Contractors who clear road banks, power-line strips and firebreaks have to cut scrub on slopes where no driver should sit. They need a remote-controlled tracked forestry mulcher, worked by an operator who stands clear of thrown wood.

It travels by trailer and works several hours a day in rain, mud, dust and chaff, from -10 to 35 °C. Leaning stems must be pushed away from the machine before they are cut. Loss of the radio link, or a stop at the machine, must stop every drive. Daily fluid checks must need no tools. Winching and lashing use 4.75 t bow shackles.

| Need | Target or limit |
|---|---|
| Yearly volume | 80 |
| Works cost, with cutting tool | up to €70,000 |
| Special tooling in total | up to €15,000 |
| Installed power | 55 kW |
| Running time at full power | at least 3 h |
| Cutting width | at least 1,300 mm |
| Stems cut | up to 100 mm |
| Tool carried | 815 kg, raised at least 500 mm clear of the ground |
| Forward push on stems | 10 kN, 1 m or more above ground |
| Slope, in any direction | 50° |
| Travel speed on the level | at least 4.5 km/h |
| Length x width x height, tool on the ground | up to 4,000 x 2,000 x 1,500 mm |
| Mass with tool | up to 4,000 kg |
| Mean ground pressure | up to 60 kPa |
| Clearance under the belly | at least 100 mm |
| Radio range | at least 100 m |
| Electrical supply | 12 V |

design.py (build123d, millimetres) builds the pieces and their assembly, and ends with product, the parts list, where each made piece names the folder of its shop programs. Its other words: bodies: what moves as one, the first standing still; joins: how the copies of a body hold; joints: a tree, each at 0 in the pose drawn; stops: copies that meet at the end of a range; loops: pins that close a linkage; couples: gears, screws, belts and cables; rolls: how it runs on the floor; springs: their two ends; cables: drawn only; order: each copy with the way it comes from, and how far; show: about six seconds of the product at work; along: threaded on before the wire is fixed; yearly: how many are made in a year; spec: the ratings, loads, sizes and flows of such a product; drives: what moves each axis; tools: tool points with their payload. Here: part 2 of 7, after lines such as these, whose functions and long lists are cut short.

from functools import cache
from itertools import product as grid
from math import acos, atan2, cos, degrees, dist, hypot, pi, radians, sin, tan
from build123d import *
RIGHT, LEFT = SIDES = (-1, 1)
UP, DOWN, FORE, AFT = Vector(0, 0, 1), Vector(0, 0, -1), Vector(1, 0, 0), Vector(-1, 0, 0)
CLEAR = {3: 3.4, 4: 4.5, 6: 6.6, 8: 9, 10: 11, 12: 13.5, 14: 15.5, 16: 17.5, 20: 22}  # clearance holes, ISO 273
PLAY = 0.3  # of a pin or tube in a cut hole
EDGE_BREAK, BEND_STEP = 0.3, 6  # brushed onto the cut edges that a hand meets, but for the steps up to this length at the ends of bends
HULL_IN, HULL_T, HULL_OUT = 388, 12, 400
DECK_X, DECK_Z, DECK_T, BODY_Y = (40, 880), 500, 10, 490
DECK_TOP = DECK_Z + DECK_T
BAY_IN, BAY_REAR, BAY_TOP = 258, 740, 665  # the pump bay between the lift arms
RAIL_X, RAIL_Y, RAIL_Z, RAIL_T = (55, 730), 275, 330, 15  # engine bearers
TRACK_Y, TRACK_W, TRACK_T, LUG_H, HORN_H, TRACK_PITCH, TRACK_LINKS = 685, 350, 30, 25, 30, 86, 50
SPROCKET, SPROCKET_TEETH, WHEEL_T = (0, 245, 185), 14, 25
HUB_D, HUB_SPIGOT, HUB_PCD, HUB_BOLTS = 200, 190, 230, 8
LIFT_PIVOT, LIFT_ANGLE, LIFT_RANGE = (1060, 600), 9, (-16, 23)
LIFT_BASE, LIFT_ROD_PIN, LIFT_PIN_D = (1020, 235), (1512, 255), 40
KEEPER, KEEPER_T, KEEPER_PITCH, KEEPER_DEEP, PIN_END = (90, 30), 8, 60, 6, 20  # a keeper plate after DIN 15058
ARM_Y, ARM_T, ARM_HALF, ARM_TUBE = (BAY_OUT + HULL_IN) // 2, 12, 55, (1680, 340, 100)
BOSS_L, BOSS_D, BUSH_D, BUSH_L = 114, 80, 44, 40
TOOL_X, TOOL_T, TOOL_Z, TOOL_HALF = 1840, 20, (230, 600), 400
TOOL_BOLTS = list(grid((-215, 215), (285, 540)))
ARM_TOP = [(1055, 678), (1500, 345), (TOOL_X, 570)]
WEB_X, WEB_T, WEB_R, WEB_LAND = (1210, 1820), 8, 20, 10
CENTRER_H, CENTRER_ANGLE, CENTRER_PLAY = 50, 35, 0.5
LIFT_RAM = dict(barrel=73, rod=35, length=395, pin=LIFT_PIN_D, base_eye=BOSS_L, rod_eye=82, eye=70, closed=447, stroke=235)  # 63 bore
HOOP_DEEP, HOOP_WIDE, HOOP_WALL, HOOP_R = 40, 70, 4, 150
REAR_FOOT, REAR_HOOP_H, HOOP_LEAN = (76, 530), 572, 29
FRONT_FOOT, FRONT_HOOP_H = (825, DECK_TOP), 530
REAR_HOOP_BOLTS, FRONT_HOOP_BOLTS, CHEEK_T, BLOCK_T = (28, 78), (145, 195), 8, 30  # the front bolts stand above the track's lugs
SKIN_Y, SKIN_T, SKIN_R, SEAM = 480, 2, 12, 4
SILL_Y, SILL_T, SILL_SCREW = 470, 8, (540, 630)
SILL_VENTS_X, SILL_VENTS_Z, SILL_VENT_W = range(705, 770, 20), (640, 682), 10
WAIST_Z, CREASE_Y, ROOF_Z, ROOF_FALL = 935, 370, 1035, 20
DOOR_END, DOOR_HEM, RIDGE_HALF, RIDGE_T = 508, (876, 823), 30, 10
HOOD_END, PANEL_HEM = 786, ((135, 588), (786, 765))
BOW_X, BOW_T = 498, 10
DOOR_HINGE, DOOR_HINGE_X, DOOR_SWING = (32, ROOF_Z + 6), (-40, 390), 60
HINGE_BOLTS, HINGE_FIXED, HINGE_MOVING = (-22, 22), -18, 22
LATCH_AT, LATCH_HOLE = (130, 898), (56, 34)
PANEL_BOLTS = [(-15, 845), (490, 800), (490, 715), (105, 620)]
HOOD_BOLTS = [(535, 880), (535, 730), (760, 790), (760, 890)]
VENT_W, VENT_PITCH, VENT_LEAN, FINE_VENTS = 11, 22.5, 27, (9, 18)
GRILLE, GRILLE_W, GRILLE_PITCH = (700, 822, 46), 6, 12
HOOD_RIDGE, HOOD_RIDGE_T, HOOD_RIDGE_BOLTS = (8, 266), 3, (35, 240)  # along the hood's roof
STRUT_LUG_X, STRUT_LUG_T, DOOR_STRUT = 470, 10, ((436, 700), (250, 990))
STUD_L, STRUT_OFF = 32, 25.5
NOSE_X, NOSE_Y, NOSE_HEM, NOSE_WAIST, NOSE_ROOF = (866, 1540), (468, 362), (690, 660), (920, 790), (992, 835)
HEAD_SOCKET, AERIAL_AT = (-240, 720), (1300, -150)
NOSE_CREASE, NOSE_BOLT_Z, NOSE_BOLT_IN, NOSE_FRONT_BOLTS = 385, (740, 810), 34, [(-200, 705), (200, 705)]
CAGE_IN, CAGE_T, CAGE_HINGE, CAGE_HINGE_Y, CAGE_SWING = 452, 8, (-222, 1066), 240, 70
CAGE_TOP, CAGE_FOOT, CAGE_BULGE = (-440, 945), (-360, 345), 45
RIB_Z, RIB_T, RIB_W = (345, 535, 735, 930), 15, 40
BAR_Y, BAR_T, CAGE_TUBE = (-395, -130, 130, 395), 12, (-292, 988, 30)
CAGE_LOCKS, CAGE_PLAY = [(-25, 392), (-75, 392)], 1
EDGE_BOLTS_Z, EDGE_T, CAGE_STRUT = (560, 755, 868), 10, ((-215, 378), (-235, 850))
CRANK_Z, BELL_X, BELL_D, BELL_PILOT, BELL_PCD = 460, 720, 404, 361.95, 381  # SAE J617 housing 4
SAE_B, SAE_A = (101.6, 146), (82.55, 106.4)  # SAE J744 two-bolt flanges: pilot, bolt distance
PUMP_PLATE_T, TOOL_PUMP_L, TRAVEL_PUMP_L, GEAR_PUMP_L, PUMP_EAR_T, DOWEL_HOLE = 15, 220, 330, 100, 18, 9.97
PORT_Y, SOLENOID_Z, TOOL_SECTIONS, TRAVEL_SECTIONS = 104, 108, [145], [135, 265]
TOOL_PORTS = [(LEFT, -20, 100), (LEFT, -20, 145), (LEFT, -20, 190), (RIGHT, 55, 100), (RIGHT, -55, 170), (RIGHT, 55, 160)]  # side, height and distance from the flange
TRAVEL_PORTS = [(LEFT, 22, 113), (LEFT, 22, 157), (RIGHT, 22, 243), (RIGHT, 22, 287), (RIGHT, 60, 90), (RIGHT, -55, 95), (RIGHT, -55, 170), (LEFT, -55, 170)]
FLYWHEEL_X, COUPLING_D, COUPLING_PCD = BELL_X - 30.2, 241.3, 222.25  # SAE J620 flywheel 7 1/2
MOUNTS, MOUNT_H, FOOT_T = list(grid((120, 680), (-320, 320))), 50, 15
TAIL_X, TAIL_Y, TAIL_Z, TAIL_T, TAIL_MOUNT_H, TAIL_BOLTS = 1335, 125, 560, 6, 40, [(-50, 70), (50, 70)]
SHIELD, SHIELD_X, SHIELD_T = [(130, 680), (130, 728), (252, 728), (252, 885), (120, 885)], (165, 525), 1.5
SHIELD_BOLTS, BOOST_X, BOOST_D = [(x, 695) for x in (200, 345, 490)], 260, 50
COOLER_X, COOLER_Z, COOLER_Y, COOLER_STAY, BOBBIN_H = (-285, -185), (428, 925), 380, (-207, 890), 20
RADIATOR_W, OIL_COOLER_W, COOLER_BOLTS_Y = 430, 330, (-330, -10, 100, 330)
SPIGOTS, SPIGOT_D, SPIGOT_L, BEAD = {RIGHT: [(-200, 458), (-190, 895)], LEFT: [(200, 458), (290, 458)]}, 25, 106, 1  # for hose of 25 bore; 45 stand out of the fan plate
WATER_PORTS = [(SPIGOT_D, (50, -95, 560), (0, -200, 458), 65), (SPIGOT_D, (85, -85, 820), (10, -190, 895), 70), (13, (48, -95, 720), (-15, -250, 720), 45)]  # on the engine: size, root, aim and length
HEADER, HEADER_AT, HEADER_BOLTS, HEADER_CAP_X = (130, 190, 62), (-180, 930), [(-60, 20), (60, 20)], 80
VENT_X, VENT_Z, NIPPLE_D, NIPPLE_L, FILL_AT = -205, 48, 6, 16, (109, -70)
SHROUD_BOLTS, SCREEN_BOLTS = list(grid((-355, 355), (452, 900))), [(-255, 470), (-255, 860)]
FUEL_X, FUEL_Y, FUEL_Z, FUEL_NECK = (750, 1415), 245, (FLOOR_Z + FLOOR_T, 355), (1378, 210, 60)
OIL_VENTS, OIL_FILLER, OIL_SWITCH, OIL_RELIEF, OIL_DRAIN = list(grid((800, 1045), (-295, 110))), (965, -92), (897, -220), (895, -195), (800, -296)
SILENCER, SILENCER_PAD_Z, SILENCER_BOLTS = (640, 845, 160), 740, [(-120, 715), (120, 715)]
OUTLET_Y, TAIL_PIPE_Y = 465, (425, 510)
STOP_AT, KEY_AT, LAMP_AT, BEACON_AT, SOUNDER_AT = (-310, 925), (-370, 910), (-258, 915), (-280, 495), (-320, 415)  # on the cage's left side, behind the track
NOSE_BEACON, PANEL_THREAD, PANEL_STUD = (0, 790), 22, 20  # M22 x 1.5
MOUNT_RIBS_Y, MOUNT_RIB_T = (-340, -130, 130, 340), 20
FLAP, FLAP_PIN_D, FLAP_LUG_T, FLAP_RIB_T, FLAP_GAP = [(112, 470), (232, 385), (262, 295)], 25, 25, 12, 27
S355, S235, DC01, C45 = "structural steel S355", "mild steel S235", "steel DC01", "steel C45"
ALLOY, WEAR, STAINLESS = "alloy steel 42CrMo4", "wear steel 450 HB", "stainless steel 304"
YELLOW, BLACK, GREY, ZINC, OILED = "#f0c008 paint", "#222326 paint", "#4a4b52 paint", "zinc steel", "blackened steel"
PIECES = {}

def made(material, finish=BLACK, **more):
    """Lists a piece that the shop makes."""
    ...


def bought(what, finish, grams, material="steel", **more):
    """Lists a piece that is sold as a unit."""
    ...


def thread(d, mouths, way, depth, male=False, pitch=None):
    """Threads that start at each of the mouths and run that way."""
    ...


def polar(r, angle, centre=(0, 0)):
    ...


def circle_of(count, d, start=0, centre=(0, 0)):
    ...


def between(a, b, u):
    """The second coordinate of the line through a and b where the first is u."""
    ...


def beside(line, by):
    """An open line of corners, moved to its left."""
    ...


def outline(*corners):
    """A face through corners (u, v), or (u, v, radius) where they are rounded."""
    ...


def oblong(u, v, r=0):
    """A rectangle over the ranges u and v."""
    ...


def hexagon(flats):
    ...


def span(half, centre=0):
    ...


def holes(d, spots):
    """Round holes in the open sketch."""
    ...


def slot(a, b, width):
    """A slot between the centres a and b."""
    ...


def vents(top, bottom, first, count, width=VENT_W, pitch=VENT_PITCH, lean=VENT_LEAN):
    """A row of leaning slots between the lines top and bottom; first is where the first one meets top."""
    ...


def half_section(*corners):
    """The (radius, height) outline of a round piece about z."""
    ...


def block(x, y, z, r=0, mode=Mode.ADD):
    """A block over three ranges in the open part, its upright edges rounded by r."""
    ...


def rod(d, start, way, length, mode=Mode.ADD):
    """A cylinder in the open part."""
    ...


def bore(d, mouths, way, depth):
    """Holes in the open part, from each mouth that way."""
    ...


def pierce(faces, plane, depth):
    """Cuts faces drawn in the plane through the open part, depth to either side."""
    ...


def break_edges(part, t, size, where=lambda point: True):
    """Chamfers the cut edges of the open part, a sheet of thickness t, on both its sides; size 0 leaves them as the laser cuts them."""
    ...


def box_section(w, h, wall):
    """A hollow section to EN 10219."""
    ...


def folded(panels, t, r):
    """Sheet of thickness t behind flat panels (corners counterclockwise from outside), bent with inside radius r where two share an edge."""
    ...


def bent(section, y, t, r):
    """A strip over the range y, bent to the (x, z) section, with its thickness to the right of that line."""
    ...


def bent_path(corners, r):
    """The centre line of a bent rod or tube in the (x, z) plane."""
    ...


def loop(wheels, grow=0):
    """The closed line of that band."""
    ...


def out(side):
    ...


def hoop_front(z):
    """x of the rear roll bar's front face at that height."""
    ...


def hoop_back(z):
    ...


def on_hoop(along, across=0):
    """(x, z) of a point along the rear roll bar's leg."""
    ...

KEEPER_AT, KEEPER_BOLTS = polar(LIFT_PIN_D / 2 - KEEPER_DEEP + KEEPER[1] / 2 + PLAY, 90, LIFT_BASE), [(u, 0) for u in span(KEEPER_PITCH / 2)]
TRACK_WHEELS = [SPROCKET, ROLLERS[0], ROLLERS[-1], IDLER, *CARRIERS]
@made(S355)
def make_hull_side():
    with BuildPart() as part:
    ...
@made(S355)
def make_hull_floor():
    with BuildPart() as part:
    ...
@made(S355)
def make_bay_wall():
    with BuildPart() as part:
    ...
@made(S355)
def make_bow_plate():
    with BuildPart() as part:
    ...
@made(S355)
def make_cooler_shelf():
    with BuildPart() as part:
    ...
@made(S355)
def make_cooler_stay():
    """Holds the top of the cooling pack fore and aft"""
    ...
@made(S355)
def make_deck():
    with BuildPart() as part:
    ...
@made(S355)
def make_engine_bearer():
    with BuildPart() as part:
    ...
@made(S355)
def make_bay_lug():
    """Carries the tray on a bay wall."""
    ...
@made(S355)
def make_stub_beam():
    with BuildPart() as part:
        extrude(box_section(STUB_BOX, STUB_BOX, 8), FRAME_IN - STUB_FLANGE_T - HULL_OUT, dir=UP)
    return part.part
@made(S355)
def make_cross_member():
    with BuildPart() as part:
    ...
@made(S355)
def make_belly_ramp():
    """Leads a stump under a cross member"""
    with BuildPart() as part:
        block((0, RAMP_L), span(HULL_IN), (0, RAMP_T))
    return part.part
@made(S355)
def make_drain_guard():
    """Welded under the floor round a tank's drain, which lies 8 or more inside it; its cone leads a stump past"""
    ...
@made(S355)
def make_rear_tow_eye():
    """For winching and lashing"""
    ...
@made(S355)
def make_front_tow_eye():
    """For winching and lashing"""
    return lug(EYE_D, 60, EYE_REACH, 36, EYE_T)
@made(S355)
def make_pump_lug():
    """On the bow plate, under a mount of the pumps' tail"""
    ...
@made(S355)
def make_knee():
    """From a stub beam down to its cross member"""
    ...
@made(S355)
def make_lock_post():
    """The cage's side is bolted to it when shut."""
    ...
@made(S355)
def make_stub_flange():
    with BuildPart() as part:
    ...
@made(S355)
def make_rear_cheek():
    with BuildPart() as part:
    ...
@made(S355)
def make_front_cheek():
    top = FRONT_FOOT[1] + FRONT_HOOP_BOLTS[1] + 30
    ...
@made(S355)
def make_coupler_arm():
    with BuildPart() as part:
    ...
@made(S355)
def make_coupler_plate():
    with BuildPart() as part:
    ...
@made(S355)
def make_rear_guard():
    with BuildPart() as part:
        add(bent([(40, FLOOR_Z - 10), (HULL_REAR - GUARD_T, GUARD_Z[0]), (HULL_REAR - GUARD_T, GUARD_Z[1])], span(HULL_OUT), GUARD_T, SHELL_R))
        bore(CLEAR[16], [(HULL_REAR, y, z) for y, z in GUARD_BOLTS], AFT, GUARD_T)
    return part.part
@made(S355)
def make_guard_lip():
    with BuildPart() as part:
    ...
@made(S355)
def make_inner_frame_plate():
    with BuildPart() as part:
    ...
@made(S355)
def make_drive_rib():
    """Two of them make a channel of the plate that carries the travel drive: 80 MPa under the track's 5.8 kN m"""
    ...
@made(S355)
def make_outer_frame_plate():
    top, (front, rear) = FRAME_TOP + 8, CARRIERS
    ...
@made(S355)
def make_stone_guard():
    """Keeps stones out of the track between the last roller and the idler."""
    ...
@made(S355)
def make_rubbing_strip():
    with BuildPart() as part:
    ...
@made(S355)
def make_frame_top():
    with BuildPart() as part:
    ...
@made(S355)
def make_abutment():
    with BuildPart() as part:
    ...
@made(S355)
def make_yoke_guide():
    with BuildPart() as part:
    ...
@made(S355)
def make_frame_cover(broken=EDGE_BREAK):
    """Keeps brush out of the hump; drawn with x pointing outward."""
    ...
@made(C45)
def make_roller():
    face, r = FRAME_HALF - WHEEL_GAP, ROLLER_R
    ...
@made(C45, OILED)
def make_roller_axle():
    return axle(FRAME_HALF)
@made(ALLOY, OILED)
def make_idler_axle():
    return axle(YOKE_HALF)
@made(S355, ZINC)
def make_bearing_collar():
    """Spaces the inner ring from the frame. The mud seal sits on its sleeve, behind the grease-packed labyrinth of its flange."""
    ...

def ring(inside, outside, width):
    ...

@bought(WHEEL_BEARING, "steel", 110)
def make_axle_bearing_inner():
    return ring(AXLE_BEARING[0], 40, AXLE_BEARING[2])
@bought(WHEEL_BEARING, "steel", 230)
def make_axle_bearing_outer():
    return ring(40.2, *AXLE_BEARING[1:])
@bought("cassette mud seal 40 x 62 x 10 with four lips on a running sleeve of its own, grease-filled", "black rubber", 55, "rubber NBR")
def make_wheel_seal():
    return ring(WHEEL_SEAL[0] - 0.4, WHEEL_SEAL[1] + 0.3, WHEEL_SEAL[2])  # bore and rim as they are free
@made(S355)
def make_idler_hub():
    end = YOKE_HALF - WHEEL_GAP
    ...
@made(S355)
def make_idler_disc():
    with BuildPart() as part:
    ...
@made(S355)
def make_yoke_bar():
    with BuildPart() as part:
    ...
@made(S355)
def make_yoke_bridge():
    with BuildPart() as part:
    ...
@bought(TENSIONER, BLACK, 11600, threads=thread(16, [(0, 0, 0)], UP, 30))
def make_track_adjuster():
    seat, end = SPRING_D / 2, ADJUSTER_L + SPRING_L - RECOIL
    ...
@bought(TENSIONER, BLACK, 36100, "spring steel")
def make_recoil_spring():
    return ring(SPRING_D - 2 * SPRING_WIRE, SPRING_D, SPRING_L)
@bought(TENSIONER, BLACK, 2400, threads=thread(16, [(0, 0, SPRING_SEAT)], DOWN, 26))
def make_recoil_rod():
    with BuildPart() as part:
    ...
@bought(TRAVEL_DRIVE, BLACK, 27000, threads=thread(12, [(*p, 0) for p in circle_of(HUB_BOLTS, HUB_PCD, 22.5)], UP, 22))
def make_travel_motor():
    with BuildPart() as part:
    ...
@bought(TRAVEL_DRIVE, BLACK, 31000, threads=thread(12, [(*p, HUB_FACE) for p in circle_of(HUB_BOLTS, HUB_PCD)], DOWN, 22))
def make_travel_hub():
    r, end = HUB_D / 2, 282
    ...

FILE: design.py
@made(C45)
def make_sprocket():
    root, tip = SPROCKET[2], SPROCKET[2] + 22
    with BuildPart() as part:
        with BuildSketch():
            Circle(root)
            with PolarLocations(0, SPROCKET_TEETH):
                add(outline((root - 10, -20), (tip, -8, 5), (tip, 8, 5), (root - 10, 20)))
            holes(HUB_D + 0.6, [(0, 0)])
            holes(CLEAR[12], circle_of(HUB_BOLTS, HUB_PCD))
        extrude(amount=WHEEL_T)
    return part.part


@bought(f"rubber track {TRACK_W} x {TRACK_PITCH} x {TRACK_LINKS} with steel cords and forged cores, forestry tread", "#2b2623 rubber", 165000, "rubber")
def make_track():
    line, half, links = loop(TRACK_WHEELS, 7), TRACK_W / 2, TRACK_LINKS
    start = line.param_at_point((SPROCKET[0] - SPROCKET[2] - 7, SPROCKET[1], 0))
    zigzag = [(-12, -half), (14, -125), (-12, -70), (0, -30), (0, 30), (-12, 70), (14, 125), (-12, half)]
    lug = outline(*[(u - 11, v) for u, v in zigzag], *[(u + 11, v) for u, v in zigzag[::-1]])

    def station(k):
        u = (start + k / links) % 1
        return Plane(line.position_at(u), line.tangent_at(u), line.tangent_at(u).cross(UP)).offset(-7)

    with BuildPart() as part:
        with BuildSketch():
            add(Face(loop(TRACK_WHEELS, TRACK_T)))
            add(Face(loop(TRACK_WHEELS)), mode=Mode.SUBTRACT)
        extrude(amount=half, both=True)
        add([Solid.extrude(station(k).offset(-5) * oblong(span(23), span(14.5)), station(k).z_dir * (TRACK_T + 10)) for k in range(links)], mode=Mode.SUBTRACT)
        cores = [station(k + 0.5) for k in range(links)]
        add([Solid.extrude(core.offset(TRACK_T - 8) * lug, core.z_dir * (LUG_H + 8)) for core in cores]
            + [Solid.extrude(core * (Plane.XZ.offset(v) * outline((-17, 4), (-8, -HORN_H), (8, -HORN_H), (17, 4))), core.y_dir * -26) for core in cores for v in (-42, 16)])
    return part.part


# ---------------------------------------------------------------- lift


@made(S355)
def make_lift_arm():
    with BuildPart() as part:
        with BuildSketch():
            add(outline((985, 592, 54), (*ARM_TOP[0], 54), (*ARM_TOP[1], 100), ARM_TOP[2], (TOOL_X, 240), (1480, 195, 70)))
            holes(BOSS_D + PLAY, [LIFT_PIVOT])
            holes(LIFT_PIN_D + PLAY, [LIFT_ROD_PIN])
            holes(ARM_TUBE[2] + PLAY, [ARM_TUBE[:2]])
        extrude(amount=ARM_T)
    return part.part


@made(S355)
def make_arm_web():
    """Makes a channel of an arm's two plates, which carries the head across a slope. The cylinder's hoses pass between it and the boss"""
    rear, front = [(x, between(*edge, x)) for x, edge in zip(WEB_X, (ARM_TOP[:2], ARM_TOP[1:]))]
    with BuildPart() as part:
        add(bent(beside([rear, ARM_TOP[1], front], -WEB_LAND), span(ARM_HALF - ARM_T), WEB_T, WEB_R))
    return part.part


@made(S355)
def make_pivot_boss(spare=0):
    """The lathe leaves spare on the wall of the bushes' seat; both bosses are bored in line once the frame is welded."""
    r, end, seat, lead = BOSS_D / 2, BOSS_L / 2, BUSH_D / 2 - spare, 1 + spare
    with BuildPart() as part:
        revolve(half_section((seat, lead - end), (seat + lead, -end), (r - 1, -end), (r, 1 - end), (r, end - 1), (r - 1, end), (seat + lead, end), (seat, end - lead)), Axis.Z)
    return part.part


@bought("wrapped bronze bush 40 x 44 x 40 with graphite pockets, ISO 3547", "bronze", 90, "bronze")
def make_pivot_bush():
    return ring(LIFT_PIN_D + 0.05, BUSH_D + 0.08, BUSH_L)


@made(S355)
def make_cross_tube():
    return ring(ARM_TUBE[2] - 16, ARM_TUBE[2], 2 * (ARM_Y + ARM_HALF))


@made(S355)
def make_tube_plug():
    with BuildPart() as part:
        rod(ARM_TUBE[2] - 16.2, (0, 0, 0), UP, 4)
    return part.part


@made(S355)
def make_tool_plate():
    """The wedge on its top edge centres the head between the inner hooks, from 30 to either side"""
    (low, top), foot = TOOL_Z, MOUNT_RIBS_Y[2] - MOUNT_RIB_T / 2 - CENTRER_PLAY
    half = [(TOOL_HALF, low, 15), (TOOL_HALF, top, 15), (foot, top), (foot - CENTRER_H * tan(radians(CENTRER_ANGLE)), top + CENTRER_H, 10)]
    with BuildPart() as part:
        with BuildSketch():
            add(outline(*half, *[(-y, *rest) for y, *rest in half[::-1]]))
            holes(CLEAR[20], TOOL_BOLTS)
            add(oblong(span(130), (330, 500), 40), mode=Mode.SUBTRACT)
        extrude(amount=TOOL_T)
    return part.part


def pin(d, grip):
    """A headed pin that an end cap and an M12 screw draw tight."""
    r = d / 2
    with BuildPart() as part:
        revolve(half_section((0, 8), (r + 4, 8), (r + 5, 7), (r + 5, 0), (r, 0), (r, 1.5 - grip), (r - 1.5, -grip), (6, -grip), (6, 28 - grip), (0, 28 - grip)), Axis.Z)
    return part.part


def cap(d, t=6):
    with BuildPart() as part:
        with BuildSketch():
            Circle(d / 2)
            holes(CLEAR[12], [(0, 0)])
        extrude(amount=t)
    return part.part


@made(ALLOY, ZINC)
def make_hull_pin():
    return pin(LIFT_PIN_D - 0.05, HULL_OUT - BAY_IN)


@made(ALLOY, ZINC)
def make_base_pin():
    """Goes in from outside, and is drawn by its thread; the keeper lies in its slot"""
    r, end = (LIFT_PIN_D - 0.05) / 2, BAY_IN - HULL_OUT
    with BuildPart() as part:
        revolve(half_section((0, end), (r - 2, end), (r, end + 2), (r, PIN_END - 1), (r - 1, PIN_END), (6, PIN_END), (6, PIN_END - 28), (0, PIN_END - 28)), Axis.Z)
        block((LIFT_PIN_D / 2 - KEEPER_DEEP, LIFT_PIN_D), span(r), (-PLAY, KEEPER_T + PLAY), mode=Mode.SUBTRACT)
    return part.part


@made(S355, ZINC)
def make_keeper():
    with BuildPart() as part:
        with BuildSketch():
            RectangleRounded(*KEEPER, 4)
            holes(CLEAR[10], KEEPER_BOLTS)
        extrude(amount=KEEPER_T)
    return part.part


@made(ALLOY, ZINC)
def make_arm_pin():
    return pin(LIFT_PIN_D - 0.05, 2 * ARM_HALF)


@made(S355, ZINC)
def make_large_cap():
    return cap(LIFT_PIN_D + 24)


@made(S355, ZINC)
def make_small_cap():
    return cap(FLAP_PIN_D + 19)


def ram_barrel(barrel, rod_d, length, pin_d, base_eye, eye, ports):
    """A cylinder's barrel along z from its base eye, whose pin lies along y; ports is the way that both of these look."""
    with BuildPart() as part:
        rod(eye, (0, -base_eye / 2, 0), out(LEFT), base_eye)
        block(span(eye / 3), span(min(base_eye, barrel) / 2 - 1), (0, 45))
        rod(barrel, (0, 0, 45), UP, length - 45)
        for z in (70, length - 35):
            rod(20, (0, 0, z), ports, barrel / 2 + 12)
        bore(rod_d + 0.1, [(0, 0, length)], DOWN, length - 48)
        bore(pin_d + 0.1, [(0, -base_eye / 2, 0)], out(LEFT), base_eye)
    return part.part


def ram_rod(rod_d, length, pin_d, rod_eye, eye):
    """A cylinder's rod, down z from its eye."""
    with BuildPart() as part:
        rod(eye, (0, -rod_eye / 2, 0), out(LEFT), rod_eye)
        rod(min(rod_d, rod_eye - 3), (0, 0, 0), DOWN, eye)
        rod(rod_d, (0, 0, -eye / 2 - 12), DOWN, length - eye / 2 - 12)
        bore(pin_d + 0.1, [(0, -rod_eye / 2, 0)], out(LEFT), rod_eye)
    return part.part


LIFT_CYLINDER = "double-acting hydraulic cylinder 63/35 x 235, 210 bar"


@bought(LIFT_CYLINDER, BLACK, 8200)
def make_lift_barrel():
    return ram_barrel(*(LIFT_RAM[k] for k in ("barrel", "rod", "length", "pin", "base_eye", "eye")), FORE)


@bought(LIFT_CYLINDER, "chrome", 4500)
def make_lift_rod():
    return ram_rod(LIFT_RAM["rod"], 390, *(LIFT_RAM[k] for k in ("pin", "rod_eye", "eye")))


# ---------------------------------------------------------------- canopy and hoods


def hoop_line(height):
    y, z = BODY_Y - HOOP_DEEP / 2, height - HOOP_DEEP / 2
    return [(-y, 0), (-y, z), (y, z), (y, 0)]


def hoop(height, bolts):
    """A roll bar in its own (x, z) plane, standing on z = 0."""
    line = hoop_line(height)
    with BuildPart() as part:
        sweep(Pos(line[0][0], 0, 0) * box_section(HOOP_DEEP, HOOP_WIDE, HOOP_WALL), bent_path(line, HOOP_R))
        bore(CLEAR[12], [(-BODY_Y, 0, z) for z in bolts], FORE, 2 * BODY_Y)
    return part.part


@made(S235)
def make_rear_roll_bar():
    return hoop(REAR_HOOP_H, REAR_HOOP_BOLTS)


@made(S235, GREY)
def make_front_roll_bar():
    return hoop(FRONT_HOOP_H, FRONT_HOOP_BOLTS)


def foot_block(bolts):
    """Welded into a roll bar's foot, so that its bolts clamp solid metal"""
    with BuildPart() as part:
        block(span(25), (0, bolts[1] + 22), (0, BLOCK_T))
        bore(12, [(0, v, 0) for v in bolts], UP, BLOCK_T)
    return part.part


@made(S235)
def make_rear_foot_block():
    return foot_block(REAR_HOOP_BOLTS)


@made(S235, GREY)
def make_front_foot_block():
    return foot_block(FRONT_HOOP_BOLTS)


def skin_rear(z):
    return hoop_front(z) + SEAM


def door_hem(x):
    return between((skin_rear(DOOR_HEM[0]), DOOR_HEM[0]), (DOOR_END, DOOR_HEM[1]), x)


def panel_hem(x):
    return between(*PANEL_HEM, x)


@made(S355)
def make_side_frame():
    """The sill, with the rail and posts behind the yellow panels."""
    front, post, rail = FRONT_FOOT[0] - HOOP_WIDE / 2, DOOR_END - 32, DOOR_HEM[0] + 8
    with BuildPart() as part:
        with BuildSketch():
            add(outline((hoop_front(DECK_TOP), DECK_TOP), (front, DECK_TOP), (front, 912), (post, 912, 8), (post, door_hem(post) + 10), (hoop_front(rail), rail)))
            add(outline((15, 828, 10), (post, 795, 10), (post, 700, 10), (135, 612, 10)), mode=Mode.SUBTRACT)
            add(outline((560, 885, 12), (742, 885, 12), (742, 765, 12), (560, 725, 12)), mode=Mode.SUBTRACT)
            add([slot(*[(x, z) for z in SILL_VENTS_Z], SILL_VENT_W) for x in SILL_VENTS_X], mode=Mode.SUBTRACT)
            holes(8, [*PANEL_BOLTS, *HOOD_BOLTS, SILL_SCREW])
        extrude(amount=SILL_T)
    return part.part


@made(S355)
def make_hood_bow():
    half = [(SILL_Y, 800), (SILL_Y, WAIST_Z - 5), (CREASE_Y - 5, ROOF_Z - RIDGE_T)]
    inside = [(CREASE_Y - 20, ROOF_Z - 52, 40), (SILL_Y - 40, WAIST_Z - 25, 40), (SILL_Y - 30, 800, 10)]
    with BuildPart() as part:
        with BuildSketch():
            add(outline(*half, *[(-y, *rest) for y, *rest in half[::-1] + inside[::-1]], *inside))
        extrude(amount=BOW_T)
    return part.part


@made(S235)
def make_ridge():
    with BuildPart() as part:
        low = ROOF_Z - RIDGE_T
        extrude(Plane.XZ * outline((hoop_front(low), low), (DOOR_END, low), (DOOR_END, ROOF_Z), (hoop_front(ROOF_Z), ROOF_Z)), RIDGE_HALF, both=True)
        bore(6, [(x + u, side * (DOOR_HINGE[0] + HINGE_FIXED), ROOF_Z) for x in DOOR_HINGE_X for u in HINGE_BOLTS for side in SIDES], DOWN, RIDGE_T)
    return part.part


def strut_lug(reach):
    with BuildPart() as part:
        with BuildSketch():
            add(outline((-28, reach), (-14, -16, 12), (14, -16, 12), (28, reach)))
            holes(8, [(0, 0)])
        extrude(amount=STRUT_LUG_T)
    return part.part


@made(S355)
def make_frame_lug():
    return strut_lug(SILL_Y - DOOR_STRUT[0][0])


@made(S235, YELLOW)
def make_door_lug():
    return strut_lug(ROOF_Z - SKIN_T - DOOR_STRUT[1][1])


@made(S355)
def make_hinge_lug():
    with BuildPart() as part:
        with BuildSketch():
            add(outline(on_hoop(REAR_HOOP_H, -26), on_hoop(REAR_HOOP_H, 26), (*on_hoop(REAR_HOOP_H + 62, 19), 17), (*on_hoop(REAR_HOOP_H + 62, -21), 17)))
            holes(12.5, [CAGE_HINGE])
        extrude(amount=10)
    return part.part


SHOULDER = Plane((0, -SKIN_Y, WAIST_Z), FORE, Vector(0, WAIST_Z - ROOF_Z, SKIN_Y - CREASE_Y))


def shoulder_vents(first, count):
    return vents(((0, 108), (1, 108)), ((0, 30), (1, 30)), first, count, *FINE_VENTS, 18)


def right_door(broken):
    y, edge = -SKIN_Y, -RIDGE_HALF - SEAM
    waist = [(skin_rear(WAIST_Z), y, WAIST_Z), (DOOR_END, y, WAIST_Z)]
    crease = [(skin_rear(ROOF_Z), -CREASE_Y, ROOF_Z), (DOOR_END, -CREASE_Y, ROOF_Z)]
    with BuildPart() as part:
        add(folded([[(skin_rear(DOOR_HEM[0]), y, DOOR_HEM[0]), (DOOR_END, y, DOOR_HEM[1]), *waist[::-1]], waist + crease[::-1],
                    [*crease, (DOOR_END, edge, ROOF_Z), (skin_rear(ROOF_Z), edge, ROOF_Z)]], SKIN_T, SKIN_R))
        pierce(shoulder_vents(288, 11), SHOULDER, 5)
        pierce([oblong(span(LATCH_HOLE[0] / 2, LATCH_AT[0]), span(LATCH_HOLE[1] / 2, LATCH_AT[1]), 3)], Plane.XZ.offset(SKIN_Y), 5)
        bore(CLEAR[6], [(x + u, -DOOR_HINGE[0] - HINGE_MOVING, ROOF_Z) for x in DOOR_HINGE_X for u in HINGE_BOLTS], DOWN, SKIN_T)
        break_edges(part, SKIN_T, broken)
    return part.part


def mirrored(shape):
    with BuildPart() as part:
        add(mirror(shape, Plane.XZ, mode=Mode.PRIVATE))
    return part.part


@made(DC01, YELLOW)
def make_right_door(broken=EDGE_BREAK):
    return right_door(broken)


@made(DC01, YELLOW)
def make_left_door(broken=EDGE_BREAK):
    return mirrored(right_door(broken))


@made(DC01, YELLOW)
def make_side_panel(broken=EDGE_BREAK):
    top, low, rib = DOOR_HEM[0] - SEAM, PANEL_HEM[0][1], ((70, 722), (460, 757))
    with BuildPart() as part:
        with BuildSketch():
            add(outline((skin_rear(top), top, 3), (skin_rear(low), low, 5), (*PANEL_HEM[0], 20), (DOOR_END, panel_hem(DOOR_END), 3), (DOOR_END, DOOR_HEM[1] - SEAM, 3)))
            add(vents(((16, 826), (445, 790)), [(u, v + 14) for u, v in rib], 22, 19), mode=Mode.SUBTRACT)
            add(vents([(u, v - 14) for u, v in rib], ((135, 622), (480, 712)), 82, 17), mode=Mode.SUBTRACT)
            holes(CLEAR[8], PANEL_BOLTS)
        extrude(amount=SKIN_T)
        break_edges(part, SKIN_T, broken)
    return part.part


HOOD_ROOF = Plane((DOOR_END + SEAM, 0, ROOF_Z), (HOOD_END - DOOR_END - SEAM, 0, -ROOF_FALL), (ROOF_FALL, 0, HOOD_END - DOOR_END - SEAM))
HOOD_RIDGE_SPOTS = [HOOD_ROOF.from_local_coords((u, 0)) for u in HOOD_RIDGE_BOLTS]


@made(S235)
def make_hood_ridge():
    """Carries the ridge on over the front hood, as a rubbing strip for branches."""
    with BuildPart() as part:
        with BuildSketch():
            add(oblong(HOOD_RIDGE, span(RIDGE_HALF), 6))
            holes(CLEAR[6], [(u, 0) for u in HOOD_RIDGE_BOLTS])
        extrude(amount=HOOD_RIDGE_T)
    return part.part


@made(DC01, YELLOW)
def make_front_hood(broken=EDGE_BREAK):
    x0, x1, z1 = DOOR_END + SEAM, HOOD_END, ROOF_Z - ROOF_FALL
    y1 = between((WAIST_Z, SKIN_Y), (ROOF_Z, CREASE_Y), z1)
    rails = [[(x0, SKIN_Y, panel_hem(x0)), (x1, SKIN_Y, panel_hem(x1))], [(x0, SKIN_Y, WAIST_Z), (x1, SKIN_Y, WAIST_Z)], [(x0, CREASE_Y, ROOF_Z), (x1, y1, z1)]]
    rails = [[(x, -y, z) for x, y, z in rail] for rail in rails] + rails[::-1]
    x, z, r = GRILLE
    grille = [slot(*(polar(way * (r * r - u * u) ** 0.5 * 0.93, 90 + VENT_LEAN, polar(u, VENT_LEAN, (x, z))) for way in (1, -1)), GRILLE_W) for u in range(-3 * GRILLE_PITCH, r, GRILLE_PITCH)]
    with BuildPart() as part:
        add(folded([a + b[::-1] for a, b in zip(rails, rails[1:])], SKIN_T, SKIN_R))
        row = vents(((0, 95), (1, 95)), ((0, 30), (1, 30)), 535, 12, *FINE_VENTS, 18)
        cutters = [Solid.extrude(SHOULDER.offset(-5) * f, SHOULDER.z_dir * 10) for f in row]
        add(cutters + [c.mirror(Plane.XZ) for c in cutters], mode=Mode.SUBTRACT)
        pierce(grille, Plane.XZ.offset(SKIN_Y), 5)
        bore(80, [(SILENCER[0], SKIN_Y, SILENCER[1])], out(RIGHT), SKIN_T)  # exhaust
        bore(CLEAR[8], [(u, -SKIN_Y, v) for u, v in HOOD_BOLTS], out(LEFT), 2 * SKIN_Y)
        bore(CLEAR[6], HOOD_RIDGE_SPOTS, -HOOD_ROOF.z_dir, SKIN_T)
        break_edges(part, SKIN_T, broken, lambda point: point.X < x1 - SKIN_T or point.Z < z1 - SKIN_R)  # the roof's front edge lies against the roll bar
    return part.part


NOSE_TAPER = degrees(atan2(NOSE_Y[0] - NOSE_Y[1], NOSE_X[1] - NOSE_X[0]))


def nose_side(side):
    """The plane of the nose's side: x along it, z outward."""
    way = Vector(cos(radians(NOSE_TAPER)), -side * sin(radians(NOSE_TAPER)), 0)
    return Plane((NOSE_X[0], side * NOSE_Y[0], 0), way, way.cross(UP) * -side)


def on_nose(side, u, z):
    return nose_side(side).origin + nose_side(side).x_dir * u + UP * z


def on_roof(x, y):
    """A point on the nose's roof, and the way out of it."""
    return Vector(x, y, between(*zip(NOSE_X, NOSE_ROOF), x)), Vector(NOSE_ROOF[0] - NOSE_ROOF[1], 0, NOSE_X[1] - NOSE_X[0]).normalized()


def nose_creases():
    """y of the crease between shoulder and roof at both ends, so that the shoulder is flat."""
    a, b, c = Vector(NOSE_X[0], NOSE_Y[0], NOSE_WAIST[0]), Vector(NOSE_X[1], NOSE_Y[1], NOSE_WAIST[1]), Vector(NOSE_X[0], NOSE_CREASE, NOSE_ROOF[0])
    normal = (b - a).cross(c - a)
    return NOSE_CREASE, b.Y - normal.Z * (NOSE_ROOF[1] - b.Z) / normal.Y


@made(DC01, YELLOW)
def make_nose(broken=EDGE_BREAK):
    rails = [list(zip(NOSE_X, y, z)) for y, z in ((NOSE_Y, NOSE_HEM), (NOSE_Y, NOSE_WAIST), (nose_creases(), NOSE_ROOF))]
    rails = [[(x, -y, z) for x, y, z in rail] for rail in rails] + rails[::-1]
    panels = [a + b[::-1] for a, b in zip(rails, rails[1:])]
    knee = (1060, between(*zip(NOSE_X, NOSE_Y), 1060), NOSE_HEM[1] + 8)
    panels[0].insert(1, (knee[0], -knee[1], knee[2]))
    panels[-1].insert(3, knee)
    row = vents(((520, 788), (660, 762)), ((520, 705), (660, 695)), 528, 6, lean=16)
    with BuildPart() as part:
        add(folded(panels, SKIN_T, SKIN_R))
        cutters = [Solid.extrude(nose_side(RIGHT).offset(-5) * f, nose_side(RIGHT).z_dir * 10) for f in row]
        add(cutters + [c.mirror(Plane.XZ) for c in cutters], mode=Mode.SUBTRACT)
        for side in SIDES:
            bore(CLEAR[8], [on_nose(side, NOSE_BOLT_IN, z) for z in NOSE_BOLT_Z], -nose_side(side).z_dir, SKIN_T)
        for d, spot in ((120, FUEL_NECK[:2]), (120, OIL_FILLER), (16.5, AERIAL_AT)):  # round the caps for fuel and oil, and for the aerial
            point, way = on_roof(*spot)
            bore(d, [point], -way, SKIN_T)
        break_edges(part, SKIN_T, broken, lambda point: NOSE_X[0] + SKIN_R < point.X < NOSE_X[1] - SKIN_R)  # the rear end lies against the roll bar, the front one is welded
    return part.part


@made(DC01, YELLOW)
def make_nose_front(broken=EDGE_BREAK):
    half = [(NOSE_Y[1], NOSE_HEM[1]), (NOSE_Y[1], NOSE_WAIST[1], SKIN_R + SKIN_T), (nose_creases()[1], NOSE_ROOF[1], SKIN_R + SKIN_T)]
    with BuildPart() as part:
        with BuildSketch():
            add(outline(*half, *[(-y, *rest) for y, *rest in half[::-1]]))
            holes(CLEAR[8], NOSE_FRONT_BOLTS)
            holes(PANEL_THREAD + 0.5, [NOSE_BEACON])
            add(slot(HEAD_SOCKET, (HEAD_SOCKET[0], NOSE_HEM[1]), 40), mode=Mode.SUBTRACT)  # open below, so that the nose lifts off the head's socket
        extrude(amount=SKIN_T)
        break_edges(part, SKIN_T, broken)
    return part.part


@made(S235)
def make_nose_tab():
    """An angle on the front roll bar that the nose's side is screwed to; drawn in plan, its long leg along x."""
    with BuildPart() as part:
        heel = -(NOSE_X[0] - FRONT_FOOT[0] - HOOP_WIDE / 2) / cos(radians(NOSE_TAPER)) + SKIN_T * tan(radians(NOSE_TAPER))
        add(bent([polar(34, NOSE_TAPER - 90, (heel, 0)), (heel, 0), (NOSE_BOLT_IN + 20, 0)], span(20), 4, 4))
        bore(CLEAR[8], [(NOSE_BOLT_IN, 0, 0)], DOWN, 4)
    return part.part


@bought("weld nut M8, DIN 929", "steel", 6, threads=thread(8, [(0, 0, 0)], UP, 6.5))
def make_weld_nut():
    with BuildPart() as part:
        extrude(hexagon(14), 6.5, dir=UP)
        bore(8, [(0, 0, 0)], UP, 6.5)
    return part.part


@bought("star knob 32 with stud M8 x 16, DIN 6336", "black plastic", 20, "PA6", threads=thread(8, [(0, 0, 0)], DOWN, 16, True))
def make_nose_knob():
    with BuildPart() as part:
        rod(8, (0, 0, 0), DOWN, 16)
        rod(14, (0, 0, 0), UP, 10)
        rod(32, (0, 0, 10), UP, 10)
        bore(10, [(*p, 10) for p in circle_of(7, 37)], UP, 10)
    return part.part


HINGE = "butt hinge 70 x 60, stainless, black"


def hinge_leaf(bolt_y, knuckles):
    """One leaf; the pin lies along x, 6 above the face that the leaves stand on."""
    way = 1 if bolt_y > 0 else -1
    with BuildPart() as part:
        block(span(35), sorted((way * 6.5, bolt_y + way * 10)), (-6, -3))
        for x in knuckles:
            rod(12, (x[0], 0, 0), FORE, x[1] - x[0])
            block(x, sorted((0, way * 8)), (-6, -3))
        if way > 0:
            bore(6.1, [(-35, 0, 0)], FORE, 70)
        else:
            rod(6, (-35, 0, 0), FORE, 70)
        bore(CLEAR[6], [(u, bolt_y, -6) for u in HINGE_BOLTS], UP, 3)
    return part.part


@bought(HINGE, BLACK, 70, "stainless steel")
def make_hinge_fixed():
    return hinge_leaf(HINGE_FIXED, [(-35, -15.2), (15.2, 35)])


@bought(HINGE, BLACK, 60, "stainless steel")
def make_hinge_leaf():
    return hinge_leaf(HINGE_MOVING, [(-15, 15)])


LATCH = "snap-in quarter-turn cam latch with detent and recessed wing handle, 70 x 46"

@bought(LATCH, "black plastic", 60, "PA6")
def make_latch_cup():
    w, h = (v / 2 - 0.1 for v in LATCH_HOLE)
    with BuildPart() as part:
        block(span(35), span(23), (0, 3), 5)
        block(span(w), span(h), (-SKIN_T - SILL_T + 0.2, 0), 3)
        for way in SIDES:
            extrude(Plane.XZ * outline((way * (w - 1), -SKIN_T), (way * (w + 0.7), -SKIN_T), (way * w, -8), (way * (w - 1), -8)), 6, both=True)
        block(span(w - 3), span(h - 2), (-6, 3), 3, Mode.SUBTRACT)
        bore(13.2, [(0, 0, 0)], DOWN, 12)
    return part.part


LATCH_BACK, TONGUE_T = SKIN_T + SILL_T, 6


@bought(LATCH, "black plastic", 15, "zinc", threads=thread(6, [(0, 0, 0.2 - LATCH_BACK - TONGUE_T)], UP, 11))
def make_latch_handle():
    with BuildPart() as part:
        block(span(13), span(3), (-5.8, 3), 2)
        rod(13, (0, 0, -3), DOWN, LATCH_BACK - 3)
        block(span(4), span(4), (0.2 - LATCH_BACK - TONGUE_T, -5), 1)
        bore(6, [(0, 0, 0.2 - LATCH_BACK - TONGUE_T)], UP, 11)
    return part.part


@made(S355, ZINC)
def make_latch_tongue():
    with BuildPart() as part:
        with BuildSketch():
            add(oblong(span(14), (-48, 12), 8))
            add(oblong(span(4.1), span(4.1), 1), mode=Mode.SUBTRACT)
        extrude(amount=TONGUE_T)
    return part.part


@made(S235, ZINC)
def make_strut_stud():
    with BuildPart() as part:
        revolve(half_section((4.25, 0), (9, 0), (9, STRUT_OFF - 6.3), (5.45, STRUT_OFF - 6.3), (5.45, STUD_L - 0.5), (5, STUD_L), (4.25, STUD_L)), Axis.Z)
    return part.part


def strut_half(body_d, length, hollow=0):
    """Half of a gas strut, along z from its eye."""
    with BuildPart() as part:
        rod(22, (0, -6, 0), out(LEFT), 12)
        rod(9, (0, 0, 0), UP, 25)
        rod(body_d, (0, 0, 20), UP, length - 20)
        bore(11, [(0, -6, 0)], out(LEFT), 12)
        if hollow:
            bore(hollow, [(0, 0, length)], DOWN, length - 25)
    return part.part


DOOR_GAS, CAGE_GAS = "gas strut 22/10 with stay lock, 220 stroke, 150 N", "gas strut 22/10 with stay lock, 190 stroke, 700 N"


@bought(DOOR_GAS, BLACK, 260)
def make_door_strut_tube():
    return strut_half(22, 305, 10.1)


@bought(DOOR_GAS, "chrome", 170)
def make_door_strut_rod():
    return strut_half(10, 315)


@bought(CAGE_GAS, BLACK, 280)
def make_cage_strut_tube():
    return strut_half(22, 345, 10.1)


@bought(CAGE_GAS, "chrome", 190)
def make_cage_strut_rod():
    return strut_half(10, 380)


# ---------------------------------------------------------------- rear cage


def cage_back(z, y=CAGE_IN):
    """x of the cage's bowed back at that height and distance from the middle."""
    return between(CAGE_FOOT[::-1], CAGE_TOP[::-1], z) - CAGE_BULGE * (1 - (y / CAGE_IN) ** 2)


def edge_bolts():
    return [(hoop_back(z) - 26, z) for z in EDGE_BOLTS_Z]


def cage_side(stop, broken):
    with BuildPart() as part:
        with BuildSketch():
            add(outline((*CAGE_TOP, 10), (hoop_back(1028) - 8, 1028, 10), (hoop_back(545) - 8, 545, 20), (-2, 368, 18), (-110, 368, 30), (-187, CAGE_FOOT[1], 30), (*CAGE_FOOT, 10)))
            add(vents(((0, 878), (1, 878)), ((0, 745), (1, 745)), -374, 7, 12, 25), mode=Mode.SUBTRACT)
            add(vents(((0, 705), (1, 705)), ((0, 575), (1, 575)), -365, 10, 12, 25), mode=Mode.SUBTRACT)
            with Locations(CAGE_STRUT[1]):
                Circle(14)  # a bridge across one vent, for the strut's stud
            holes(10, edge_bolts())
            holes(CLEAR[12], CAGE_LOCKS)
            holes(8, [CAGE_STRUT[1]])
            holes(20, [CAGE_STRUT[0]])  # to the strut's lower screw
            if stop:
                holes(PANEL_THREAD + 0.5, [STOP_AT, KEY_AT, LAMP_AT, BEACON_AT])  # stop button, key switch and lamps
                holes(CLEAR[8], [SOUNDER_AT])
        extrude(amount=CAGE_T)
        break_edges(part, CAGE_T, broken)
    return part.part


@made(S355)
def make_cage_side(broken=EDGE_BREAK):
    return cage_side(False, broken)


@made(S355)
def make_left_cage_side(broken=EDGE_BREAK):
    return cage_side(True, broken)


@made(S355)
def make_cage_edge():
    """A wear strip that shuts against the roll bar."""
    with BuildPart() as part:
        with BuildSketch():
            add(outline((hoop_back(535), 535), (hoop_back(900), 900), (hoop_back(900) - 52, 900, 12), (hoop_back(535) - 52, 535, 12)))
            holes(CLEAR[10], edge_bolts())
        extrude(amount=EDGE_T)
    return part.part


@made(S355)
def make_cage_rib(broken=EDGE_BREAK):
    with BuildPart() as part:
        with BuildSketch():
            with BuildLine():
                ThreePointArc((0, -CAGE_IN), (-CAGE_BULGE, 0), (0, CAGE_IN))
                ThreePointArc((RIB_W, -CAGE_IN), (RIB_W - CAGE_BULGE, 0), (RIB_W, CAGE_IN))
                for side in SIDES:
                    Line((0, side * CAGE_IN), (RIB_W, side * CAGE_IN))
            make_face()
        extrude(amount=RIB_T)
        break_edges(part, RIB_T, broken)
    return part.part


@made(S355)
def make_cage_bar(broken=EDGE_BREAK):
    low, high = RIB_Z[0] + RIB_T, RIB_Z[-1]
    with BuildPart() as part:
        with BuildSketch():
            add(outline((cage_back(low) + 6, low), (cage_back(low) + 62, low), (cage_back(high) + 62, high), (cage_back(high) + 6, high)))
            for z in RIB_Z[1:-1]:
                add(oblong((cage_back(z) - 5, cage_back(z) + RIB_W + 2), (z - 0.1, z + RIB_T + 0.1)), mode=Mode.SUBTRACT)
        extrude(amount=BAR_T)
        break_edges(part, BAR_T, broken)
    return part.part


def cage_rafter(y, hinged):
    x, z = cage_back(RIB_Z[-1], y), RIB_Z[-1] + RIB_T
    u, v, d = CAGE_TUBE
    end = [(u + 18, v - 32, 20), (*polar(27, 0, CAGE_HINGE), 16), (*polar(27, 95, CAGE_HINGE), 16), (u - 18, v + 28, 60)] if hinged else [(u + 36, v - 26, 22), (u + 22, v + 34, 22)]
    with BuildPart() as part:
        with BuildSketch():
            add(outline((x + 4, z), (x + RIB_W + 10, z), *end, (x + 4, z + 18, 8)))
            holes(d + PLAY, [(u, v)])
            if hinged:
                holes(12 + PLAY, [CAGE_HINGE])
        extrude(amount=BAR_T)
    return part.part


@made(S355)
def make_hinge_rafter():
    return cage_rafter(CAGE_HINGE_Y, True)


@made(S355)
def make_middle_rafter():
    return cage_rafter(0, False)


@made(S235)
def make_cage_tube():
    return ring(CAGE_TUBE[2] - 6, CAGE_TUBE[2], 2 * CAGE_IN)


# ---------------------------------------------------------------- engine bay

DIESEL = "four-cylinder turbo diesel 3.3 L of the kind without charge-air cooler, 55 kW at 2500 rpm, with slope sump, boost pipe, fuel filter and pump, starter, 12 V 90 A alternator and controller"
FOOT_Z = RAIL_Z + RAIL_T + MOUNT_H - CRANK_Z
BELL_BOLTS = circle_of(12, BELL_PCD, 15)
COUPLING_BOLTS = circle_of(8, COUPLING_PCD)
DOWELS = circle_of(3, BELL_PILOT - 10.1)  # they centre the pump plate in the housing's pilot
SILENCER_FACE, TURBO_Y, TURBO_Z = 690, 175, 345
SHIELD_TAPS = [(x, SHIELD[0][0], z - CRANK_Z) for x, z in SHIELD_BOLTS]


def spigot(d, root, way, length):
    """A hose stub in the open part, with a bead behind its tip."""
    rod(d, root, way, length)
    rod(d + 2 * BEAD, Vector(root) + way * (length - 6), way, 3)


@bought(DIESEL, "#55595e paint", 238000, "cast iron",
        threads=thread(10, [(BELL_X, *p) for p in BELL_BOLTS], AFT, 22) + thread(10, [(SILENCER_FACE, y, z - CRANK_Z) for y, z in SILENCER_BOLTS], AFT, 20)
        + thread(8, SHIELD_TAPS, out(RIGHT), 18))
def make_engine():
    """Drawn about its crankshaft; the left side is the hot one."""
    boost = Pos(BOOST_X, 0, 0) * Rot(0, 0, 90) * bent_path([(TURBO_Y, TURBO_Z), (TURBO_Y, 480), (-140, 480), (-140, 330)], 55)
    with BuildPart() as part:
        block((60, 600), span(130), (-110, 260), 20)  # crankcase
        block((110, 540), span(150), (-270, -110), 40)  # sump
        block((70, 530), span(115), (260, 380), 15)  # head
        block((85, 515), span(85), (380, 445), 35)  # valve cover
        block((35, 60), span(105), (-80, 300), 8)  # timing case
        rod(150, (10, 0, 0), FORE, 25)
        rod(110, (10, 0, 215), FORE, 25)
        rod(125, (45, -180, 150), FORE, 160)  # alternator
        block((80, 170), (-180, -120), (130, 170))
        rod(90, (400, -170, 45), FORE, 200)  # starter
        rod(70, (200, 145, 315), FORE, 280)  # exhaust manifold
        rod(60, (100, TURBO_Y, TURBO_Z), FORE, 220)  # turbocharger with its inlet duct
        rod(130, (BOOST_X - 30, TURBO_Y, TURBO_Z), FORE, 60)
        rod(115, (320, TURBO_Y, TURBO_Z), FORE, 60)
        rod(55, (370, TURBO_Y, 375), FORE, 160)
        rod(80, (110, -140, 330), FORE, 380)  # intake manifold
        sweep(Plane(boost @ 0, z_dir=boost % 0) * Face(Wire.make_circle(BOOST_D / 2)), boost)
        rod(90, (300, -172, 20), UP, 150)  # oil filter
        block((380, 560), (-175, -125), (100, 240), 8)  # controller
        for d, root, aim, length in WATER_PORTS:  # pump inlet, thermostat outlet and filling stem
            spigot(d, Vector(root) + DOWN * CRANK_Z, (Vector(aim) - Vector(root)).normalized(), length)
        rod(BELL_D, (600, 0, 0), FORE, BELL_X - 600)
        block((600, SILENCER_FACE), span(145), (130, SILENCER_PAD_Z - CRANK_Z), 5)
        for x, y in MOUNTS:
            block(span(38, x), sorted((y * 0.35, y * 1.11)), (FOOT_Z, FOOT_Z + FOOT_T), 10)
            extrude(Plane.YZ.offset(x) * outline((y * 0.35, FOOT_Z + 5), (y * 0.85, FOOT_Z + 5), (y * 0.35, FOOT_Z + 80)), 7, both=True)
        bore(CLEAR[12], [(x, y, FOOT_Z) for x, y in MOUNTS], UP, FOOT_T)
        bore(BELL_PILOT, [(BELL_X, 0, 0)], AFT, 80)
        bore(80.1, [(BELL_X, 0, 0)], AFT, 200)
        bore(10, [(BELL_X, *p) for p in BELL_BOLTS], AFT, 22)
        bore(10, [(SILENCER_FACE, y, z - CRANK_Z) for y, z in SILENCER_BOLTS], AFT, 20)
        bore(8, SHIELD_TAPS, out(RIGHT), 18)
    return part.part


@made(STAINLESS, "stainless steel")
def make_heat_shield():
    """Round manifold and turbocharger, with a notch for the boost pipe."""
    with BuildPart() as part:
        add(Rot(0, 0, 90) * bent(SHIELD, (-SHIELD_X[1], -SHIELD_X[0]), SHIELD_T, 4))
        pierce([slot((BOOST_X, TURBO_Y), (BOOST_X, 0), BOOST_D + 12)], Plane.XY.offset(SHIELD[-1][1]), 3)
        bore(CLEAR[8], [(x, SHIELD[0][0], z) for x, z in SHIELD_BOLTS], out(LEFT), SHIELD_T)
    return part.part


@bought(DIESEL, "steel", 29000, threads=thread(8, [(*p, 0) for p in COUPLING_BOLTS], DOWN, 20))
def make_flywheel():
    with BuildPart() as part:
        rod(330, (0, 0, 6), DOWN, 48)
        bore(COUPLING_D + 0.1, [(0, 0, 0)], UP, 6)
        rod(80, (0, 0, 0), DOWN, 169.6)
        bore(8, [(*p, 0) for p in COUPLING_BOLTS], DOWN, 20)
    return part.part


def spline(d):
    """SAE J744 15-tooth 16/32 spline, its teeth as straight flanks."""
    return outline(*[polar(r, 24 * k + a) for k in range(15) for r, a in ((d / 2 - 1.6, -8), (d / 2, -3.5), (d / 2, 3.5), (d / 2 - 1.6, 8))])


@bought("elastic flange coupling SAE 7 1/2, 400 N m, 15-tooth hub", "black plastic", 2200, "PA6")
def make_pump_coupling():
    with BuildPart() as part:
        rod(COUPLING_D, (0, 0, 0), UP, 10)
        rod(95, (0, 0, 0), UP, 28)
        pierce([spline(25.1)], Plane.XY, 30)
        bore(CLEAR[8], [(*p, 0) for p in COUPLING_BOLTS], UP, 10)
    return part.part


def rubber_mount(d, high, size, stud, depth):
    """A waisted rubber block under its load, with a stud below and a thread above."""
    r, core = d / 2, size / 2
    with BuildPart() as part:
        revolve(half_section((0, -stud), (core, -stud), (core, 0), (r, 0), (r, 4), (r * 0.85, high / 2), (r, high - 4), (r, high), (core, high), (core, high - depth), (0, high - depth)), Axis.Z)
    return part.part


def mount_threads(high, size, stud, depth):
    return thread(size, [(0, 0, 0)], DOWN, stud, True) + thread(size, [(0, 0, high)], DOWN, depth)


ENGINE_MOUNT, TAIL_MOUNT, BOBBIN = (MOUNT_H, 12, 15, 18), (TAIL_MOUNT_H, 10, 12, 16), (BOBBIN_H, 8, 15, 10)  # height, thread, stud and depth of thread


@bought("captive rubber engine mount 75 x 50, 3 kN, 500 N/mm, M12 stud and thread", "black rubber", 450, "rubber", threads=mount_threads(*ENGINE_MOUNT))
def make_engine_mount():
    return rubber_mount(75, *ENGINE_MOUNT)


@bought("soft rubber mount 50 x 40, 600 N, 65 N/mm, M10 stud and thread", "black rubber", 160, "rubber", threads=mount_threads(*TAIL_MOUNT))
def make_tail_mount():
    return rubber_mount(50, *TAIL_MOUNT)


@bought("rubber bobbin 40 x 20, 900 N, M8 stud and thread", "black rubber", 65, "rubber", threads=mount_threads(*BOBBIN))
def make_cooler_bobbin():
    return rubber_mount(40, *BOBBIN)


@made(S355)
def make_tail_bracket():
    """On the travel pump's rear face; it rests on two soft mounts."""
    x, top = BELL_X + PUMP_PLATE_T + TOOL_PUMP_L + TRAVEL_PUMP_L, TAIL_Z + TAIL_T
    with BuildPart() as part:
        add(bent([(x, CRANK_Z + 55), (x, top), (TAIL_X + 28, top)], span(TAIL_Y + 28), TAIL_T, 8))
        bore(CLEAR[10], [(x, y, CRANK_Z + z) for y, z in TAIL_BOLTS], FORE, TAIL_T)
        bore(CLEAR[10], [(TAIL_X, y, TAIL_Z) for y in span(TAIL_Y)], UP, TAIL_T)
    return part.part


def ears(flange):
    return [(-flange[1] / 2, 0), (flange[1] / 2, 0)]


@made(S355)
def make_pump_plate():
    with BuildPart() as part:
        with BuildSketch():
            Circle(BELL_D / 2 + 4)
            holes(SAE_B[0] + 0.2, [(0, 0)])
            holes(CLEAR[10], BELL_BOLTS)
            holes(12, ears(SAE_B))
            holes(DOWEL_HOLE, DOWELS)
        extrude(amount=PUMP_PLATE_T)
    return part.part


@cache
def make_dowel():
    with BuildPart() as part:
        rod(10, (0, 0, 0), UP, 24)
    return part.part


PIECES["Dowel"] = {"bought": "ISO2338 10x24"}


def two_bolt_flange(flange, way):
    """The flange, pilot and neck of a pump or motor in the open part; its body lies that way along z."""
    pilot, bolts = flange
    extrude(outline((-bolts / 2 - 28, 0, 15), (0, -pilot * 0.72, pilot * 0.58), (bolts / 2 + 28, 0, 15), (0, pilot * 0.72, pilot * 0.58)), PUMP_EAR_T, dir=UP * way)
    for u, _ in ears(flange):
        rod(28, (u, 0, 0), UP * way, PUMP_EAR_T)
    rod(pilot, (0, 0, 0), DOWN * way, 9)
    rod(pilot - 22, (0, 0, 0), UP * way, 75)
    bore(CLEAR[12 if flange == SAE_B else 10], [(*p, 0) for p in ears(flange)], UP * way, PUMP_EAR_T)


def piston_pump(length, sections, ports, rear):
    with BuildPart() as part:
        two_bolt_flange(SAE_B, 1)
        block(span(92), span(88), (70, length), 25)
        for z in sections:  # servo cover and solenoids
            block(span(45), (80, 125), span(40, z), 6)
            rod(40, (-90, SOLENOID_Z, z), FORE, 180)
        for side, y, z in ports:
            rod(36, (side * 80, y, z), FORE * side, PORT_Y - 80)
        bore(rear[0] + 0.05, [(0, 0, length)], DOWN, 10)
        bore(12 if rear == SAE_B else 10, [(*p, length) for p in ears(rear)], DOWN, 24)
        if rear == SAE_B:
            bore(25.1, [(0, 0, -9)], UP, 89)
        else:
            bore(10, [(*p, length) for p in TAIL_BOLTS], DOWN, 24)
    return part.part


TOOL_PUMP = "closed-circuit piston pump 45 cc, 300 bar, with charge pump and 12 V proportional control, SAE B"


@bought(TOOL_PUMP, GREY, 27000, "cast iron", threads=thread(12, [(*p, TOOL_PUMP_L) for p in ears(SAE_B)], DOWN, 24))
def make_tool_pump():
    return piston_pump(TOOL_PUMP_L, TOOL_SECTIONS, TOOL_PORTS, SAE_B)


@bought(TOOL_PUMP, "steel", 480)
def make_pump_shaft():
    reach = BELL_X + PUMP_PLATE_T - FLYWHEEL_X
    with BuildPart() as part:
        extrude(Plane.XY.offset(-reach) * spline(25), 32, dir=UP)
        rod(25, (0, 0, 32 - reach), UP, reach + 47.8)
    return part.part


@bought("tandem closed-circuit piston pump 2 x 28 cc, 325 bar, with charge pump, stroke limiters and 12 V proportional control, SAE B", GREY, 44000, "cast iron",
        threads=thread(10, [(*p, TRAVEL_PUMP_L) for p in ears(SAE_A) + TAIL_BOLTS], DOWN, 24))
def make_travel_pump():
    return piston_pump(TRAVEL_PUMP_L, TRAVEL_SECTIONS, TRAVEL_PORTS, SAE_A)


@bought("gear pump 11 cc, 210 bar, SAE A", "aluminium", 3500, "aluminium")
def make_gear_pump():
    with BuildPart() as part:
        two_bolt_flange(SAE_A, 1)
        block(span(40), span(52), (PUMP_EAR_T, GEAR_PUMP_L), 20)
    return part.part


@bought("exhaust treatment canister in an insulating jacket, with catalyst, particle filter and outlet stub", "stainless steel", 14000, "stainless steel")
def make_silencer():
    """Drawn about its axis, which lies along y."""
    x, z, d = SILENCER
    with BuildPart() as part:
        rod(d, (0, -230, 0), out(LEFT), 480)
        for y in (-120, 120):
            rod(d + 8, (0, y - 10, 0), out(LEFT), 20)
        rod(55, (0, 250, 0), out(LEFT), OUTLET_Y - 250)
        rod(55, (0, TURBO_Y, -10), AFT, 110)
        block((SILENCER_FACE - x, SILENCER_FACE - x + 6), span(145), (SILENCER_BOLTS[0][1] - z - 20, -40))
        bore(50, [(0, OUTLET_Y, 0)], out(RIGHT), 230)
        bore(CLEAR[10], [(SILENCER_FACE - x, y, v - z) for y, v in SILENCER_BOLTS], FORE, 6)
    return part.part


@bought("slit stainless tail pipe for a 55 stub, with its band clamp", "stainless steel", 300, "stainless steel")
def make_tail_pipe():
    length = TAIL_PIPE_Y[1] - TAIL_PIPE_Y[0]
    with BuildPart() as part:
        revolve(half_section((27.5, 0), (29.5, 0), (29.5, 5), (32, 5), (32, 25), (29.5, 25), (29.5, length), (27.5, length)), Axis.Z)
    return part.part


def cooler_span(side):
    return (-COOLER_Y, RADIATOR_W - COOLER_Y) if side == RIGHT else (COOLER_Y - OIL_COOLER_W, COOLER_Y)


def cooler_taps(side):
    """Size, mouths and direction of a cooler's tapped holes, from the middle of the pack's foot."""
    x, (y0, y1) = sum(COOLER_X) / 2, cooler_span(side)
    return [(8, [(0, y, 0) for y in COOLER_BOLTS_Y if y0 < y < y1], UP),
            (8, [(COOLER_X[1] - x, y, z - COOLER_Z[0]) for y, z in SHROUD_BOLTS if y0 < y < y1], AFT),
            (8, [(u - x, side * COOLER_Y, z - COOLER_Z[0]) for u, z in (*SCREEN_BOLTS, COOLER_STAY)], -out(side))]


def cooler(side):
    (y0, y1), half, high = cooler_span(side), (COOLER_X[1] - COOLER_X[0]) / 2, COOLER_Z[1] - COOLER_Z[0]
    with BuildPart() as part:
        block(span(half), (y0, y1), (0, high), 4)
        for way in SIDES:
            block(span(12, way * half), (y0 + 12, y1 - 12), (70, high - 75), mode=Mode.SUBTRACT)
        add([Solid.make_box(2 * half, 5, high - 165, Plane((-half, y, 80))) for y in range(int(y0) + 30, int(y1) - 25, 22)], mode=Mode.SUBTRACT)
        for y, z in SPIGOTS[side]:
            spigot(SPIGOT_D, (half, y, z - COOLER_Z[0]), FORE, SPIGOT_L)
        if side == RIGHT:
            spigot(NIPPLE_D, (VENT_X - sum(COOLER_X) / 2, HEADER_AT[0], high), UP, NIPPLE_L)
        for d, mouths, way in cooler_taps(side):
            bore(d, mouths, way, 20)
    return part.part


@bought("aluminium radiator 430 x 500 x 100, 40 kW, with a vent nipple on its top tank", "aluminium", 17000, "aluminium", threads=[t for tap in cooler_taps(RIGHT) for t in thread(*tap, 20)])
def make_radiator():
    return cooler(RIGHT)


@bought("two-pass aluminium oil cooler 330 x 500 x 100, 20 kW", "aluminium", 15000, "aluminium", threads=[t for tap in cooler_taps(LEFT) for t in thread(*tap, 20)])
def make_oil_cooler():
    return cooler(LEFT)
